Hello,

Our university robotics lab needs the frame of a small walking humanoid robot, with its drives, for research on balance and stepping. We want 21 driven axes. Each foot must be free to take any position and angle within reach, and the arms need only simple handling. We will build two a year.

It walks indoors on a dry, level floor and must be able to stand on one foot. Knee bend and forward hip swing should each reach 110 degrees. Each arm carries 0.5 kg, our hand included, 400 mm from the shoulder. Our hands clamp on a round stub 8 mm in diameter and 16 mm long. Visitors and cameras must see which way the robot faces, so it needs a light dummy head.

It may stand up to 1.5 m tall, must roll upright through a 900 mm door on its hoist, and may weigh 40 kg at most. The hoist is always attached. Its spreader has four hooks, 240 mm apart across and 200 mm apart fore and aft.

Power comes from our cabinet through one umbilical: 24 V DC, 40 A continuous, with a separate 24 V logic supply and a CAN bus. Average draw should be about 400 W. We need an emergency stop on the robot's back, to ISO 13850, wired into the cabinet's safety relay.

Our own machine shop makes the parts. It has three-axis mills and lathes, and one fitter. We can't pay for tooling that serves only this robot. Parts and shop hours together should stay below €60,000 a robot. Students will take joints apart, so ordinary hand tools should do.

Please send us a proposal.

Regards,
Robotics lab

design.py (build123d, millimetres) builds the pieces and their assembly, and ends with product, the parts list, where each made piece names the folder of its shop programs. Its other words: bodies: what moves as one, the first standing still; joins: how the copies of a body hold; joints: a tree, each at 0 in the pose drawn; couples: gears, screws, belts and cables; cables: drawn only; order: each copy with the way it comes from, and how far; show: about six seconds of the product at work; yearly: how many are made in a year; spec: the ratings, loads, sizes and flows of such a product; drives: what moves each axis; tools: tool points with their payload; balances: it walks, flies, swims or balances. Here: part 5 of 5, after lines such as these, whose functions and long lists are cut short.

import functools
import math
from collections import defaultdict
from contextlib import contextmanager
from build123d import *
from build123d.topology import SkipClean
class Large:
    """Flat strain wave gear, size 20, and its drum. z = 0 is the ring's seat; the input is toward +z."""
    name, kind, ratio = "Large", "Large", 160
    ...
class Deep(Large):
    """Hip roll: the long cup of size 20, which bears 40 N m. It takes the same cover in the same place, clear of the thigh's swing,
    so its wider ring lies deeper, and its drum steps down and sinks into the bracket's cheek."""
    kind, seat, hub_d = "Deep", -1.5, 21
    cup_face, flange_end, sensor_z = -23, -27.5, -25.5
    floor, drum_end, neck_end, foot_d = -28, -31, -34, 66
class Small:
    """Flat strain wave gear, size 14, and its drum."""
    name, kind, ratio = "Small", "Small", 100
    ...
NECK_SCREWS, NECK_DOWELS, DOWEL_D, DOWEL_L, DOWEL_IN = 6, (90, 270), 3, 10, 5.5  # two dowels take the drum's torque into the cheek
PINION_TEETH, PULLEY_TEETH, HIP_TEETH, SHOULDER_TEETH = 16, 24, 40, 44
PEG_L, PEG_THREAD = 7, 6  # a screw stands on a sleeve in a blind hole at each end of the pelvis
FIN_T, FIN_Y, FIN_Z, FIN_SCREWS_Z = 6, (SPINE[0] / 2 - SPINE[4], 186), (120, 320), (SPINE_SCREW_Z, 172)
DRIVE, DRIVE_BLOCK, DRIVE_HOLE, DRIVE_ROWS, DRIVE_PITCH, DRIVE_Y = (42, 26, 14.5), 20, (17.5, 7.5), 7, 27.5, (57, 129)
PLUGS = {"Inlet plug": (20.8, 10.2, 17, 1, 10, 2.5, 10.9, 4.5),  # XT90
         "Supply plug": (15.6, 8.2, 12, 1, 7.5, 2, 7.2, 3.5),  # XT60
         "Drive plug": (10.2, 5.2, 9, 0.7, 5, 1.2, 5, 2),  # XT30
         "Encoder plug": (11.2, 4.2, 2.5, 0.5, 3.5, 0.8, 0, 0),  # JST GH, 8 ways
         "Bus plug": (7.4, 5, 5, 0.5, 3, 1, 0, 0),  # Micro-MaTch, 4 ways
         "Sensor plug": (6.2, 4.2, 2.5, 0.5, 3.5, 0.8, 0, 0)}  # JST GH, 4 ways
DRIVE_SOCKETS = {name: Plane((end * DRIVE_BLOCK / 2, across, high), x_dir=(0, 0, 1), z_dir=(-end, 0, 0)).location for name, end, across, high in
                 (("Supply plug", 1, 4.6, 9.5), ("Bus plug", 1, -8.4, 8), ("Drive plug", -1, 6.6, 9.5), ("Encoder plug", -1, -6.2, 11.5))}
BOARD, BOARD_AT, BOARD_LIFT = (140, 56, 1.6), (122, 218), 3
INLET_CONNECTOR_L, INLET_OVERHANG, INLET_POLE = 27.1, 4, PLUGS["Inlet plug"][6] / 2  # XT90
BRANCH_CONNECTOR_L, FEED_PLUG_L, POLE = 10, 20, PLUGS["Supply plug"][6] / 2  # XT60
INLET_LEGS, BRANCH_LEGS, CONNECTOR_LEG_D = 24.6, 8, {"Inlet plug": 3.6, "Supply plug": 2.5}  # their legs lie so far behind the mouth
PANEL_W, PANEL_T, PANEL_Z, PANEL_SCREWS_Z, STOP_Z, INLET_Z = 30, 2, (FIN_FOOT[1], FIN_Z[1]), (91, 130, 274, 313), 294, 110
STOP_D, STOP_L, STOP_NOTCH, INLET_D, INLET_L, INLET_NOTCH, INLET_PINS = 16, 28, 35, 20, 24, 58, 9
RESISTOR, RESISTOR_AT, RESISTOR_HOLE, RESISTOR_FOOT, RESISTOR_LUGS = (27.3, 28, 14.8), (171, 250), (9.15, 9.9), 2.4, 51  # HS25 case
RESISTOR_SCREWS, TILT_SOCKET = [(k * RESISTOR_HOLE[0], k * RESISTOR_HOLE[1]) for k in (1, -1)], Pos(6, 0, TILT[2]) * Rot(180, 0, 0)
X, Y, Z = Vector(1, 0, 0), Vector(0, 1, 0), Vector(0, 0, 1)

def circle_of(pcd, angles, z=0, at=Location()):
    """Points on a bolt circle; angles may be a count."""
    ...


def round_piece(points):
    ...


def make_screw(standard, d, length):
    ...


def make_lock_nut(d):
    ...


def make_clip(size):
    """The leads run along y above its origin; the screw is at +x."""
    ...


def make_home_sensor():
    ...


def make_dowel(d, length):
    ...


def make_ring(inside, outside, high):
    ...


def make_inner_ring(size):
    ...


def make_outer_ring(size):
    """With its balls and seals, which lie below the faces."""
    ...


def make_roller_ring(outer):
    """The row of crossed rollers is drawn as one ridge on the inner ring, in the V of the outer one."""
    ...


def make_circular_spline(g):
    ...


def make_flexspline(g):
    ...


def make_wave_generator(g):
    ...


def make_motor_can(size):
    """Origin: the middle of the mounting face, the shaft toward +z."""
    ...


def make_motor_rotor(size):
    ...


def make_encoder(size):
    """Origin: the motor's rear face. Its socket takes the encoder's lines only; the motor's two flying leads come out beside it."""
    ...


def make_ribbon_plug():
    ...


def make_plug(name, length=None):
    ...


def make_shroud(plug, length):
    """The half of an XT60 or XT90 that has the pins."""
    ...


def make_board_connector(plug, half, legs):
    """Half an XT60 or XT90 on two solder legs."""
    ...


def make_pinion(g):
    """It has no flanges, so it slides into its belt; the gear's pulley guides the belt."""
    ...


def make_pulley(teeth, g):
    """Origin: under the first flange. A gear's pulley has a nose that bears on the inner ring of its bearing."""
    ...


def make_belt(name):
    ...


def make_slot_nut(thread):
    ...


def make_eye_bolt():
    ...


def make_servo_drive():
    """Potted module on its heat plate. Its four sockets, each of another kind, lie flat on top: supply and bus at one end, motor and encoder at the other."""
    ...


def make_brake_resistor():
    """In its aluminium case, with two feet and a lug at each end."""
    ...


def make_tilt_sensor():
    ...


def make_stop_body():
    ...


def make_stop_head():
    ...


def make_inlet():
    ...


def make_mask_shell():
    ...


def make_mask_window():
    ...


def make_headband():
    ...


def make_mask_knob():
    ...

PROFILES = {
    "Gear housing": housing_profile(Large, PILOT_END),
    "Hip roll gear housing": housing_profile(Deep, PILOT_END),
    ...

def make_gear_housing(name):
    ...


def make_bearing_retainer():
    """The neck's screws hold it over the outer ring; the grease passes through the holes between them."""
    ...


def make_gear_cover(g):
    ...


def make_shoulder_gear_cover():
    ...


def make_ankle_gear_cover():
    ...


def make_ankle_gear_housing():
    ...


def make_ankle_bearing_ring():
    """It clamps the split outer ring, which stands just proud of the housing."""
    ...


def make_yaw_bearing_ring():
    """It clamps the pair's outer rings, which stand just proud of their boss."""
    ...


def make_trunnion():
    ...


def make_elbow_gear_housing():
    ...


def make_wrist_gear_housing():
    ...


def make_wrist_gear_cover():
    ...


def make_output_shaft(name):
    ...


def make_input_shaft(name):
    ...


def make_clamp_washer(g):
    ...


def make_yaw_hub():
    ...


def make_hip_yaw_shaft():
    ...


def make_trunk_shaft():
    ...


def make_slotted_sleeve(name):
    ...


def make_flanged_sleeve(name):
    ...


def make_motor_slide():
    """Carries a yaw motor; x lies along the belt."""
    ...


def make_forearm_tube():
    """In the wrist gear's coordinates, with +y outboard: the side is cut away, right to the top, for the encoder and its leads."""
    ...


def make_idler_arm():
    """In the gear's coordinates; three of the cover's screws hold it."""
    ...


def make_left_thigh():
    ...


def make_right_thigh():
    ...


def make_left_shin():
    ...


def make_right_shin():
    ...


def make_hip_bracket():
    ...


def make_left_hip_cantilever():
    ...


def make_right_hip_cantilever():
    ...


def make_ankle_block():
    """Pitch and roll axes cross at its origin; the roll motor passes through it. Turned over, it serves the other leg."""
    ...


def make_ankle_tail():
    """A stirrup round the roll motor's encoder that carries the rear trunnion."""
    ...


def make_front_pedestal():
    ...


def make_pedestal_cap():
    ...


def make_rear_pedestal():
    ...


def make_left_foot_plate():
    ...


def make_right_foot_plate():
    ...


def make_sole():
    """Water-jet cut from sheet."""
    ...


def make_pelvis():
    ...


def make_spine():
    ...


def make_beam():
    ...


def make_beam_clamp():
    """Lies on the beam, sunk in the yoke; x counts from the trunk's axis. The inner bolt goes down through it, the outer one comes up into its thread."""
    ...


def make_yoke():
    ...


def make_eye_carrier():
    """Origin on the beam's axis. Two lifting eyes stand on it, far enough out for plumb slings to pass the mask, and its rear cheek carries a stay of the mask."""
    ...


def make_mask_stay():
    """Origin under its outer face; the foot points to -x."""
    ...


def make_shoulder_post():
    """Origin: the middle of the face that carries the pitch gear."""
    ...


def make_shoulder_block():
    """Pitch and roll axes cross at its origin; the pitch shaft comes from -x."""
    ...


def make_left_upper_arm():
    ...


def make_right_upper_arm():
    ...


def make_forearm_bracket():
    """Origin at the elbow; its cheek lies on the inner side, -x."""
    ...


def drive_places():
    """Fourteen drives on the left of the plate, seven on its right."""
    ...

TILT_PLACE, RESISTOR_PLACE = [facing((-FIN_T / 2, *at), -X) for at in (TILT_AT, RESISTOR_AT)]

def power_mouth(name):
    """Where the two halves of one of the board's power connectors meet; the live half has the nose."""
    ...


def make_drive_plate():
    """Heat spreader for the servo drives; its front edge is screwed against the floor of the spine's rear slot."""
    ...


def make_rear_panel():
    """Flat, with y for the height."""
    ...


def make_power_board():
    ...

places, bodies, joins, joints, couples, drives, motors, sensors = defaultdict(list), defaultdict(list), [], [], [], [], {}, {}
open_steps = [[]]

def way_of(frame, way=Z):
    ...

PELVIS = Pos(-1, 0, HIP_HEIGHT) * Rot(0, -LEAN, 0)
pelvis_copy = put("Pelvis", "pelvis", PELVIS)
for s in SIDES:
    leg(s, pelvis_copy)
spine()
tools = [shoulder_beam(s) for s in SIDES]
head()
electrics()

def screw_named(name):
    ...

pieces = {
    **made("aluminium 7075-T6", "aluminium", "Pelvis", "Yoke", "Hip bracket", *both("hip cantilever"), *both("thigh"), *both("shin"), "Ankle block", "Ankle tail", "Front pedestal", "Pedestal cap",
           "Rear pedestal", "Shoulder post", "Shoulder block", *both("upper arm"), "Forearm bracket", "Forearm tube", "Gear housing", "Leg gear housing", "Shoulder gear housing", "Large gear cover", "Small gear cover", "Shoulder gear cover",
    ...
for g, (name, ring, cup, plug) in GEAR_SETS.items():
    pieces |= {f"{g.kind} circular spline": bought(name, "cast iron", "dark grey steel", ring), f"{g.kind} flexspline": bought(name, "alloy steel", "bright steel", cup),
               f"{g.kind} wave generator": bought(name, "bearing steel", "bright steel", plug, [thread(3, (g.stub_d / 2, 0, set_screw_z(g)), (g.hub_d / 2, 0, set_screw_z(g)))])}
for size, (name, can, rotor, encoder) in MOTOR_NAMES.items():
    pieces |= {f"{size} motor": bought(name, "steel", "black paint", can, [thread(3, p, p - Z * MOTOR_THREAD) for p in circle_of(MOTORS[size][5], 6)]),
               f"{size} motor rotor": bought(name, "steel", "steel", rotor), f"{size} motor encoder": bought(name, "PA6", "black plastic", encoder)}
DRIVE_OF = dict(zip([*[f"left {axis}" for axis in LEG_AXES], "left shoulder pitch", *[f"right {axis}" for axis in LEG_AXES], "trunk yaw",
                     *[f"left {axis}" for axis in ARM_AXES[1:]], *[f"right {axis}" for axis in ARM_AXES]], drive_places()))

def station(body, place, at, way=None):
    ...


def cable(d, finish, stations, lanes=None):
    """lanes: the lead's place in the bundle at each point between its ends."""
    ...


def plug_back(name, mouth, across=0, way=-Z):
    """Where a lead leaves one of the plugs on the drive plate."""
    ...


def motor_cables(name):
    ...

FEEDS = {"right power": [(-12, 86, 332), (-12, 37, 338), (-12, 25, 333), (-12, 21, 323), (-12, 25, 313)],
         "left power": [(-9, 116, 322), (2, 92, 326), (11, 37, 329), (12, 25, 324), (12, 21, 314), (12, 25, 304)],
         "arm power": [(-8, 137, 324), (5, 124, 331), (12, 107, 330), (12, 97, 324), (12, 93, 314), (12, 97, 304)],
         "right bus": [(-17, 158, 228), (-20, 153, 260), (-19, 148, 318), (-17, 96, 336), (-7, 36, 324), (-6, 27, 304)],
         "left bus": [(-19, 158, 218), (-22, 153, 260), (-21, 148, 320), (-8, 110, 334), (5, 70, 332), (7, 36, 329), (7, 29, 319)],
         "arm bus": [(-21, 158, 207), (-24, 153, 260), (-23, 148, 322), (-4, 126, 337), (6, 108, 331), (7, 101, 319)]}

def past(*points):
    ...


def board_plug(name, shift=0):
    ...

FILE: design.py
def column_cables():
    """Each loop between two drives is long enough for one plug to be drawn alone; the ribbon's loops pass under the supply's."""
    runs, mounts = [], drive_places()
    for column, name in enumerate(("left", "right", "arm")):
        for kind, plug, d, finish, apart, bow, dip in (("power", "Supply plug", 3.6, "black plastic", 1.8, 12, 0), ("bus", "Bus plug", 1.2, "grey plastic", 0.7, 16, 5.5)):
            mouths = [place * DRIVE_SOCKETS[plug] for place in reversed(mounts[column * DRIVE_ROWS:(column + 1) * DRIVE_ROWS])]
            up = apart * way_of(mouths[0], Y).Z
            runs.append(cable(d, finish, [board_plug(f"{name} {kind}"), *past(*FEEDS[f"{name} {kind}"]), plug_back(plug, mouths[0], up, Z)]))
            for upper, lower in zip(mouths, mouths[1:]):
                loop = [(upper * Pos(-dip * p.Y ** 2, 0, -PLUGS[plug][2] - bow * p.Y)).position + Z * ((DRIVE_PITCH / 2 - apart) * p.X - DRIVE_PITCH / 2) for p in circle_of(2, range(30, 180, 30))]
                runs.append(cable(d, finish, [plug_back(plug, upper, -up), *past(*loop), plug_back(plug, lower, up, Z)]))
    return runs


def panel_cables():
    """Supply socket, stop button, brake resistor and tilt sensor."""
    def inlet(x, z):
        return station("pelvis", PELVIS, (x, FIN_Y[1] + PANEL_T - INLET_L, INLET_Z + z), Y)

    def stop(x, z, way=Y):
        return station("pelvis", PELVIS, (x, FIN_Y[1] + PANEL_T - STOP_L, STOP_Z + z), way)

    def lug(k):
        return station("pelvis", PELVIS * RESISTOR_PLACE, (k * (RESISTOR_LUGS / 2 - 2), -1.2, RESISTOR[2] / 2), Y)
    runs = [cable(4, finish, [plug_back("Inlet plug", power_mouth("inlet"), k * INLET_POLE), station("pelvis", PELVIS, (-12, 131 - 2 * k, INLET_Z - 4 * k), Y), inlet(0, -k * INLET_PINS / 2)])
            for k, finish in ((-1, "red plastic"), (1, "black plastic"))]
    runs.append(cable(2.4, "grey plastic", [board_plug("inlet bus"), *past((-11, 161, 165), (-17, 152, 134), (-11, 153, 114)), inlet(-6, 0)]))
    for k in (1, -1):  # the stop button's first contact, and its second
        runs.append(cable(1.2, "yellow plastic", [board_plug("stop", k), *past((-22, 162 + k, 172), (-26, 156 + k, 215), (-26, 156 + k, 270), (-12, 152, 293 + k)), stop(-4, 3 + k)]))
        runs.append(cable(1.2, "yellow plastic", [stop(-4, k - 3, -Y), *past((-14, 152, 286 + k), (-24, 160 + k, 268), (-26, 161 + k, 215), (-24, 156 + k, 140), (-12, 156, 119 + k)), inlet(-5, 4 + k)]))
    runs += [cable(1.6, "white plastic", [board_plug("brake", -2), lug(-1)]), cable(1.6, "white plastic", [board_plug("brake", 2), *past((-12, 159, 243), (-12, 161, 265)), lug(1)])]
    return [*runs, cable(2, "grey plastic", [board_plug("tilt"), *past((-13, 166, 184), (-23, 175, 166)), plug_back("Sensor plug", TILT_PLACE * TILT_SOCKET, 0, Z)])]


cables = [lead for name in DRIVE_OF for lead in motor_cables(name)] + column_cables() + panel_cables()


def copies(name, piece):
    return [place * piece for place in places[name]]


def screw_copies(name):
    return copies(name, make_screw(*screw_named(name)))


if __name__ == "__main__":
    assembly = Compound(children=[
        *copies("Pelvis", make_pelvis()),  # Pelvis
        *copies("Yoke", make_yoke()),  # Yoke
        *copies("Hip bracket", make_hip_bracket()),  # Hip bracket
        *copies("Left hip cantilever", make_left_hip_cantilever()),  # Left hip cantilever
        *copies("Right hip cantilever", make_right_hip_cantilever()),  # Right hip cantilever
        *copies("Left thigh", make_left_thigh()),  # Left thigh
        *copies("Right thigh", make_right_thigh()),  # Right thigh
        *copies("Left shin", make_left_shin()),  # Left shin
        *copies("Right shin", make_right_shin()),  # Right shin
        *copies("Ankle block", make_ankle_block()),  # Ankle block
        *copies("Ankle tail", make_ankle_tail()),  # Ankle tail
        *copies("Front pedestal", make_front_pedestal()),  # Front pedestal
        *copies("Pedestal cap", make_pedestal_cap()),  # Pedestal cap
        *copies("Rear pedestal", make_rear_pedestal()),  # Rear pedestal
        *copies("Shoulder post", make_shoulder_post()),  # Shoulder post
        *copies("Shoulder block", make_shoulder_block()),  # Shoulder block
        *copies("Left upper arm", make_left_upper_arm()),  # Left upper arm
        *copies("Right upper arm", make_right_upper_arm()),  # Right upper arm
        *copies("Forearm bracket", make_forearm_bracket()),  # Forearm bracket
        *copies("Forearm tube", make_forearm_tube()),  # Forearm tube
        *copies("Gear housing", make_gear_housing("Gear housing")),  # Gear housing
        *copies("Leg gear housing", make_gear_housing("Leg gear housing")),  # Leg gear housing
        *copies("Shoulder gear housing", make_gear_housing("Shoulder gear housing")),  # Shoulder gear housing
        *copies("Ankle bearing ring", make_ankle_bearing_ring()),  # Ankle bearing ring
        *copies("Motor slide", make_motor_slide()),  # Motor slide
        *copies("Large gear cover", make_gear_cover(Large)),  # Large gear cover
        *copies("Small gear cover", make_gear_cover(Small)),  # Small gear cover
        *copies("Shoulder gear cover", make_shoulder_gear_cover()),  # Shoulder gear cover
        *copies("Ankle gear cover", make_ankle_gear_cover()),  # Ankle gear cover
        *copies("Ankle gear housing", make_ankle_gear_housing()),  # Ankle gear housing
        *copies("Elbow gear housing", make_elbow_gear_housing()),  # Elbow gear housing
        *copies("Wrist gear housing", make_wrist_gear_housing()),  # Wrist gear housing
        *copies("Wrist gear cover", make_wrist_gear_cover()),  # Wrist gear cover
        *copies("Hip pitch sleeve", make_slotted_sleeve("Hip pitch sleeve")),  # Hip pitch sleeve
        *copies("Knee sleeve", make_slotted_sleeve("Knee sleeve")),  # Knee sleeve
        *copies("Ankle sleeve", make_slotted_sleeve("Ankle sleeve")),  # Ankle sleeve
        *copies("Elbow sleeve", make_slotted_sleeve("Elbow sleeve")),  # Elbow sleeve
        *copies("Hip roll sleeve", make_flanged_sleeve("Hip roll sleeve")),  # Hip roll sleeve
        *copies("Shoulder sleeve", make_flanged_sleeve("Shoulder sleeve")),  # Shoulder sleeve
        *copies("Eye carrier", make_eye_carrier()),  # Eye carrier
        *copies("Drive plate", make_drive_plate()),  # Drive plate
        *copies("Idler arm", make_idler_arm()),  # Idler arm
        *copies("Left foot plate", make_left_foot_plate()),  # Left foot plate
        *copies("Right foot plate", make_right_foot_plate()),  # Right foot plate
        *copies("Spine", make_spine()),  # Spine
        *copies("Shoulder beam", make_beam()),  # Shoulder beam
        *copies("Mask stay", make_mask_stay()),  # Mask stay
        *copies("Rear panel", make_rear_panel()),  # Rear panel
        *copies("Leg output shaft", make_output_shaft("Leg output shaft")),  # Leg output shaft
        *copies("Hip roll shaft", make_output_shaft("Hip roll shaft")),  # Hip roll shaft
        *copies("Ankle pitch shaft", make_output_shaft("Ankle pitch shaft")),  # Ankle pitch shaft
        *copies("Ankle roll shaft", make_output_shaft("Ankle roll shaft")),  # Ankle roll shaft
        *copies("Shoulder pitch shaft", make_output_shaft("Shoulder pitch shaft")),  # Shoulder pitch shaft
        *copies("Shoulder roll shaft", make_output_shaft("Shoulder roll shaft")),  # Shoulder roll shaft
        *copies("Elbow shaft", make_output_shaft("Elbow shaft")),  # Elbow shaft
        *copies("Large input shaft", make_input_shaft("Large input shaft")),  # Large input shaft
        *copies("Elbow input shaft", make_input_shaft("Elbow input shaft")),  # Elbow input shaft
        *copies("Yaw hub", make_yaw_hub()),  # Yaw hub
        *copies("Ankle spacer", round_piece(PROFILES["Ankle spacer"])),  # Ankle spacer
        *copies("Trunnion", make_trunnion()),  # Trunnion
        *copies("End washer", round_piece(PROFILES["End washer"])),  # End washer
        *copies("Wrist collar", round_piece(PROFILES["Wrist collar"])),  # Wrist collar
        *copies("Hip yaw shaft", make_hip_yaw_shaft()),  # Hip yaw shaft
        *copies("Trunk shaft", make_trunk_shaft()),  # Trunk shaft
        *copies("Wrist shaft", make_output_shaft("Wrist shaft")),  # Wrist shaft
        *copies("Yaw input shaft", make_input_shaft("Yaw input shaft")),  # Yaw input shaft
        *copies("Large clamp washer", make_clamp_washer(Large)),  # Large clamp washer
        *copies("Small clamp washer", make_clamp_washer(Small)),  # Small clamp washer
        *copies("Idler spacer", round_piece(PROFILES["Idler spacer"])),  # Idler spacer
        *copies("Sole", make_sole()),  # Sole
        *copies("Power board", make_power_board()),  # Power board
        *copies("Hip roll gear housing", make_gear_housing("Hip roll gear housing")),  # Hip roll gear housing
        *copies("Yaw bearing ring", make_yaw_bearing_ring()),  # Yaw bearing ring
        *copies("Leg spacer", round_piece(PROFILES["Leg spacer"])),  # Leg spacer
        *copies("Bearing retainer", make_bearing_retainer()),  # Bearing retainer
        *copies("Beam clamp", make_beam_clamp()),  # Beam clamp
        *copies("Shoulder spacer", round_piece(PROFILES["Shoulder spacer"])),  # Shoulder spacer
        *copies("Elbow spacer", round_piece(PROFILES["Elbow spacer"])),  # Elbow spacer
        *copies("Wrist spacer", round_piece(PROFILES["Wrist spacer"])),  # Wrist spacer
        *copies("Cross pin 6x35", make_dowel(6, 35)),  # Cross pin 6x35
        *copies("Cross pin 4x32", make_dowel(4, 32)),  # Cross pin 4x32
        *copies("Washer M3", make_ring(3.2, 7, 0.5)),  # Washer M3
        *copies("Heavy washer", make_ring(4.3, 12, 1.6)),  # Heavy washer
        *copies("Bearing 6902 inner ring", make_inner_ring("6902")),  # Bearing 6902 inner ring
        *copies("Bearing 6902 outer ring", make_outer_ring("6902")),  # Bearing 6902 outer ring
        *copies("Bearing 623 inner ring", make_inner_ring("623")),  # Bearing 623 inner ring
        *copies("Bearing 623 outer ring", make_outer_ring("623")),  # Bearing 623 outer ring
        *copies("Bearing 3902 inner ring", make_inner_ring("3902")),  # Bearing 3902 inner ring
        *copies("Bearing 3902 outer ring", make_outer_ring("3902")),  # Bearing 3902 outer ring
        *copies("Bearing F686 inner ring", make_inner_ring("F686")),  # Bearing F686 inner ring
        *copies("Bearing F686 outer ring", make_outer_ring("F686")),  # Bearing F686 outer ring
        *copies("Bearing F685 inner ring", make_inner_ring("F685")),  # Bearing F685 inner ring
        *copies("Bearing F685 outer ring", make_outer_ring("F685")),  # Bearing F685 outer ring
        *copies("Bearing crossed roller inner ring", make_roller_ring(outer=False)),  # Bearing crossed roller inner ring
        *copies("Bearing crossed roller outer ring", make_roller_ring(outer=True)),  # Bearing crossed roller outer ring
        *copies("Bearing ankle roller inner ring", make_roller_ring(outer=False)),  # Bearing ankle roller inner ring
        *copies("Bearing ankle roller outer ring", make_roller_ring(outer=True)),  # Bearing ankle roller outer ring
        *copies("Hip pitch belt", make_belt("Hip pitch belt")),  # Hip pitch belt
        *copies("Knee belt", make_belt("Knee belt")),  # Knee belt
        *copies("Shin belt", make_belt("Shin belt")),  # Shin belt
        *copies("Hip roll belt", make_belt("Hip roll belt")),  # Hip roll belt
        *copies("Shoulder belt", make_belt("Shoulder belt")),  # Shoulder belt
        *copies("Narrow belt", make_belt("Narrow belt")),  # Narrow belt
        *copies("Idler belt", make_belt("Idler belt")),  # Idler belt
        *copies("Large pinion", make_pinion(Large)),  # Large pinion
        *copies("Large pulley", make_pulley(PULLEY_TEETH, Large)),  # Large pulley
        *copies("Shoulder pulley", make_pulley(SHOULDER_TEETH, Large)),  # Shoulder pulley
        *copies("Hip pulley", make_pulley(HIP_TEETH, Large)),  # Hip pulley
        *copies("Small pinion", make_pinion(Small)),  # Small pinion
        *copies("Small pulley", make_pulley(PULLEY_TEETH, Small)),  # Small pulley
        *copies("Slot nut M4", make_slot_nut(4)),  # Slot nut M4
        *copies("Slot nut M5", make_slot_nut(5)),  # Slot nut M5
        *copies("Motor plug", make_ribbon_plug()),  # Motor plug
        *copies("Supply plug", make_plug("Supply plug")),  # Supply plug
        *copies("Drive plug", make_plug("Drive plug")),  # Drive plug
        *copies("Encoder plug", make_plug("Encoder plug")),  # Encoder plug
        *copies("Bus plug", make_plug("Bus plug")),  # Bus plug
        *copies("Sensor plug", make_plug("Sensor plug")),  # Sensor plug
        *copies("Feed plug", make_shroud("Supply plug", FEED_PLUG_L)),  # Feed plug
        *copies("Inlet plug", make_plug("Inlet plug")),  # Inlet plug
        *copies("Inlet connector", make_board_connector("Inlet plug", make_shroud("Inlet plug", INLET_CONNECTOR_L), INLET_LEGS)),  # Inlet connector
        *copies("Branch connector", make_board_connector("Supply plug", make_plug("Supply plug", BRANCH_CONNECTOR_L), -BRANCH_LEGS)),  # Branch connector
        *copies("Brake resistor", make_brake_resistor()),  # Brake resistor
        *copies("Home sensor", make_home_sensor()),  # Home sensor
        *copies("Cable clip 4", make_clip(4)),  # Cable clip 4
        *copies("Cable clip 6", make_clip(6)),  # Cable clip 6
        *copies("Cable clip 8", make_clip(8)),  # Cable clip 8
        *copies("Cable clip 10", make_clip(10)),  # Cable clip 10
        *copies("Cable clip 12", make_clip(12)),  # Cable clip 12
        *copies("Neck dowel", make_dowel(DOWEL_D, DOWEL_L)),  # Neck dowel
        *copies("Peg sleeve", make_ring(4.2, 6, PEG_L)),  # Peg sleeve
        *copies("Lock nut M4", make_lock_nut(4)),  # Lock nut M4
        *copies("Lock nut M5", make_lock_nut(5)),  # Lock nut M5
        *copies("Lifting eye", make_eye_bolt()),  # Lifting eye
        *copies("Mask shell", make_mask_shell()),  # Mask shell
        *copies("Mask window", make_mask_window()),  # Mask window
        *copies("Headband", make_headband()),  # Headband
        *copies("Mask knob", make_mask_knob()),  # Mask knob
        *copies("Servo drive", make_servo_drive()),  # Servo drive
        *copies("Tilt sensor", make_tilt_sensor()),  # Tilt sensor
        *copies("Board spacer", make_ring(3.2, 6, BOARD_LIFT)),  # Board spacer
        *copies("Stop button body", make_stop_body()),  # Stop button body
        *copies("Stop button head", make_stop_head()),  # Stop button head
        *copies("Stop button nut", make_ring(STOP_D, 21, 4)),  # Stop button nut
        *copies("Supply socket", make_inlet()),  # Supply socket
        *copies("Supply socket nut", make_ring(INLET_D, 26, 4)),  # Supply socket nut
        *copies("Large circular spline", make_circular_spline(Large)),  # Large circular spline
        *copies("Large flexspline", make_flexspline(Large)),  # Large flexspline
        *copies("Large wave generator", make_wave_generator(Large)),  # Large wave generator
        *copies("Deep circular spline", make_circular_spline(Deep)),  # Deep circular spline
        *copies("Deep flexspline", make_flexspline(Deep)),  # Deep flexspline
        *copies("Deep wave generator", make_wave_generator(Deep)),  # Deep wave generator
        *copies("Small circular spline", make_circular_spline(Small)),  # Small circular spline
        *copies("Small flexspline", make_flexspline(Small)),  # Small flexspline
        *copies("Small wave generator", make_wave_generator(Small)),  # Small wave generator
        *copies("Large motor", make_motor_can("Large")),  # Large motor
        *copies("Large motor rotor", make_motor_rotor("Large")),  # Large motor rotor
        *copies("Large motor encoder", make_encoder("Large")),  # Large motor encoder
        *copies("Medium motor", make_motor_can("Medium")),  # Medium motor
        *copies("Medium motor rotor", make_motor_rotor("Medium")),  # Medium motor rotor
        *copies("Medium motor encoder", make_encoder("Medium")),  # Medium motor encoder
        *copies("Small motor", make_motor_can("Small")),  # Small motor
        *copies("Small motor rotor", make_motor_rotor("Small")),  # Small motor rotor
        *copies("Small motor encoder", make_encoder("Small")),  # Small motor encoder
        *screw_copies("Button screw M4x10"),  # Button screw M4x10
        *screw_copies("Button screw M4x20"),  # Button screw M4x20
        *screw_copies("Button screw M4x30"),  # Button screw M4x30
        *screw_copies("Button screw M4x8"),  # Button screw M4x8
        *screw_copies("Button screw M5x10"),  # Button screw M5x10
        *screw_copies("Button screw M5x12, thread lock"),  # Button screw M5x12, thread lock
        *screw_copies("Button screw M5x45"),  # Button screw M5x45
        *screw_copies("Button screw M8x10, thread lock"),  # Button screw M8x10, thread lock
        *screw_copies("Cap screw M2.5x6"),  # Cap screw M2.5x6
        *screw_copies("Cap screw M3x10"),  # Cap screw M3x10
        *screw_copies("Cap screw M3x16"),  # Cap screw M3x16
        *screw_copies("Cap screw M3x20"),  # Cap screw M3x20
        *screw_copies("Cap screw M3x25"),  # Cap screw M3x25
        *screw_copies("Cap screw M3x35"),  # Cap screw M3x35
        *screw_copies("Cap screw M3x8, thread lock"),  # Cap screw M3x8, thread lock
        *screw_copies("Cap screw M4x10, thread lock"),  # Cap screw M4x10, thread lock
        *screw_copies("Cap screw M4x12"),  # Cap screw M4x12
        *screw_copies("Cap screw M4x16, thread lock"),  # Cap screw M4x16, thread lock
        *screw_copies("Cap screw M4x20, thread lock"),  # Cap screw M4x20, thread lock
        *screw_copies("Cap screw M4x40"),  # Cap screw M4x40
        *screw_copies("Cap screw M4x8, thread lock"),  # Cap screw M4x8, thread lock
        *screw_copies("Cap screw M5x12"),  # Cap screw M5x12
        *screw_copies("Cap screw M5x16"),  # Cap screw M5x16
        *screw_copies("Cap screw M5x20"),  # Cap screw M5x20
        *screw_copies("Cap screw M5x8, thread lock"),  # Cap screw M5x8, thread lock
        *screw_copies("Cap screw M6x16"),  # Cap screw M6x16
        *screw_copies("Countersunk screw M2x8, thread lock"),  # Countersunk screw M2x8, thread lock
        *screw_copies("Countersunk screw M3x10"),  # Countersunk screw M3x10
        *screw_copies("Countersunk screw M4x16, thread lock"),  # Countersunk screw M4x16, thread lock
        *screw_copies("Countersunk screw M4x30"),  # Countersunk screw M4x30
        *screw_copies("Countersunk screw M5x16"),  # Countersunk screw M5x16
        *screw_copies("Set screw M3x3, thread lock"),  # Set screw M3x3, thread lock
        *screw_copies("Set screw M3x4, thread lock"),  # Set screw M3x4, thread lock
        *screw_copies("Set screw M3x6, thread lock"),  # Set screw M3x6, thread lock
    ])


def pose(seconds, **angles):
    return {"move": {name.replace("_", " "): angle for name, angle in angles.items()}, "seconds": seconds}


def stride(lifted, other):
    s = 1 if lifted == "left" else -1
    moving = {f"{lifted}_hip_pitch": 45, f"{lifted}_knee": 62, f"{lifted}_ankle_pitch": 12, f"{lifted}_hip_roll": 10, f"{lifted}_hip_yaw": 12, f"{lifted}_ankle_roll": 10,
              f"{other}_shoulder_pitch": 100, f"{other}_shoulder_roll": 25, f"{other}_elbow": 70, f"{other}_wrist_roll": 80, f"{lifted}_shoulder_pitch": -25, f"{lifted}_elbow": 30, "trunk_yaw": 20 * s}
    return [pose(1.6, **moving), pose(1.6, **dict.fromkeys(moving, 0))]


product = {
    "name": "Research humanoid robot frame, 21 axes",
    "yearly": 2,
    "pieces": pieces,
    "bodies": dict(bodies),
    "joins": joins,
    "joints": joints,
    "couples": couples,
    "drives": drives,
    "tools": tools,
    "balances": True,
    "cables": cables,
    "order": open_steps[0],
    "show": [*stride("left", "right"), *stride("right", "left")],
    "spec": {"grams": 31000, "volts": 24, "watts": 400},
}
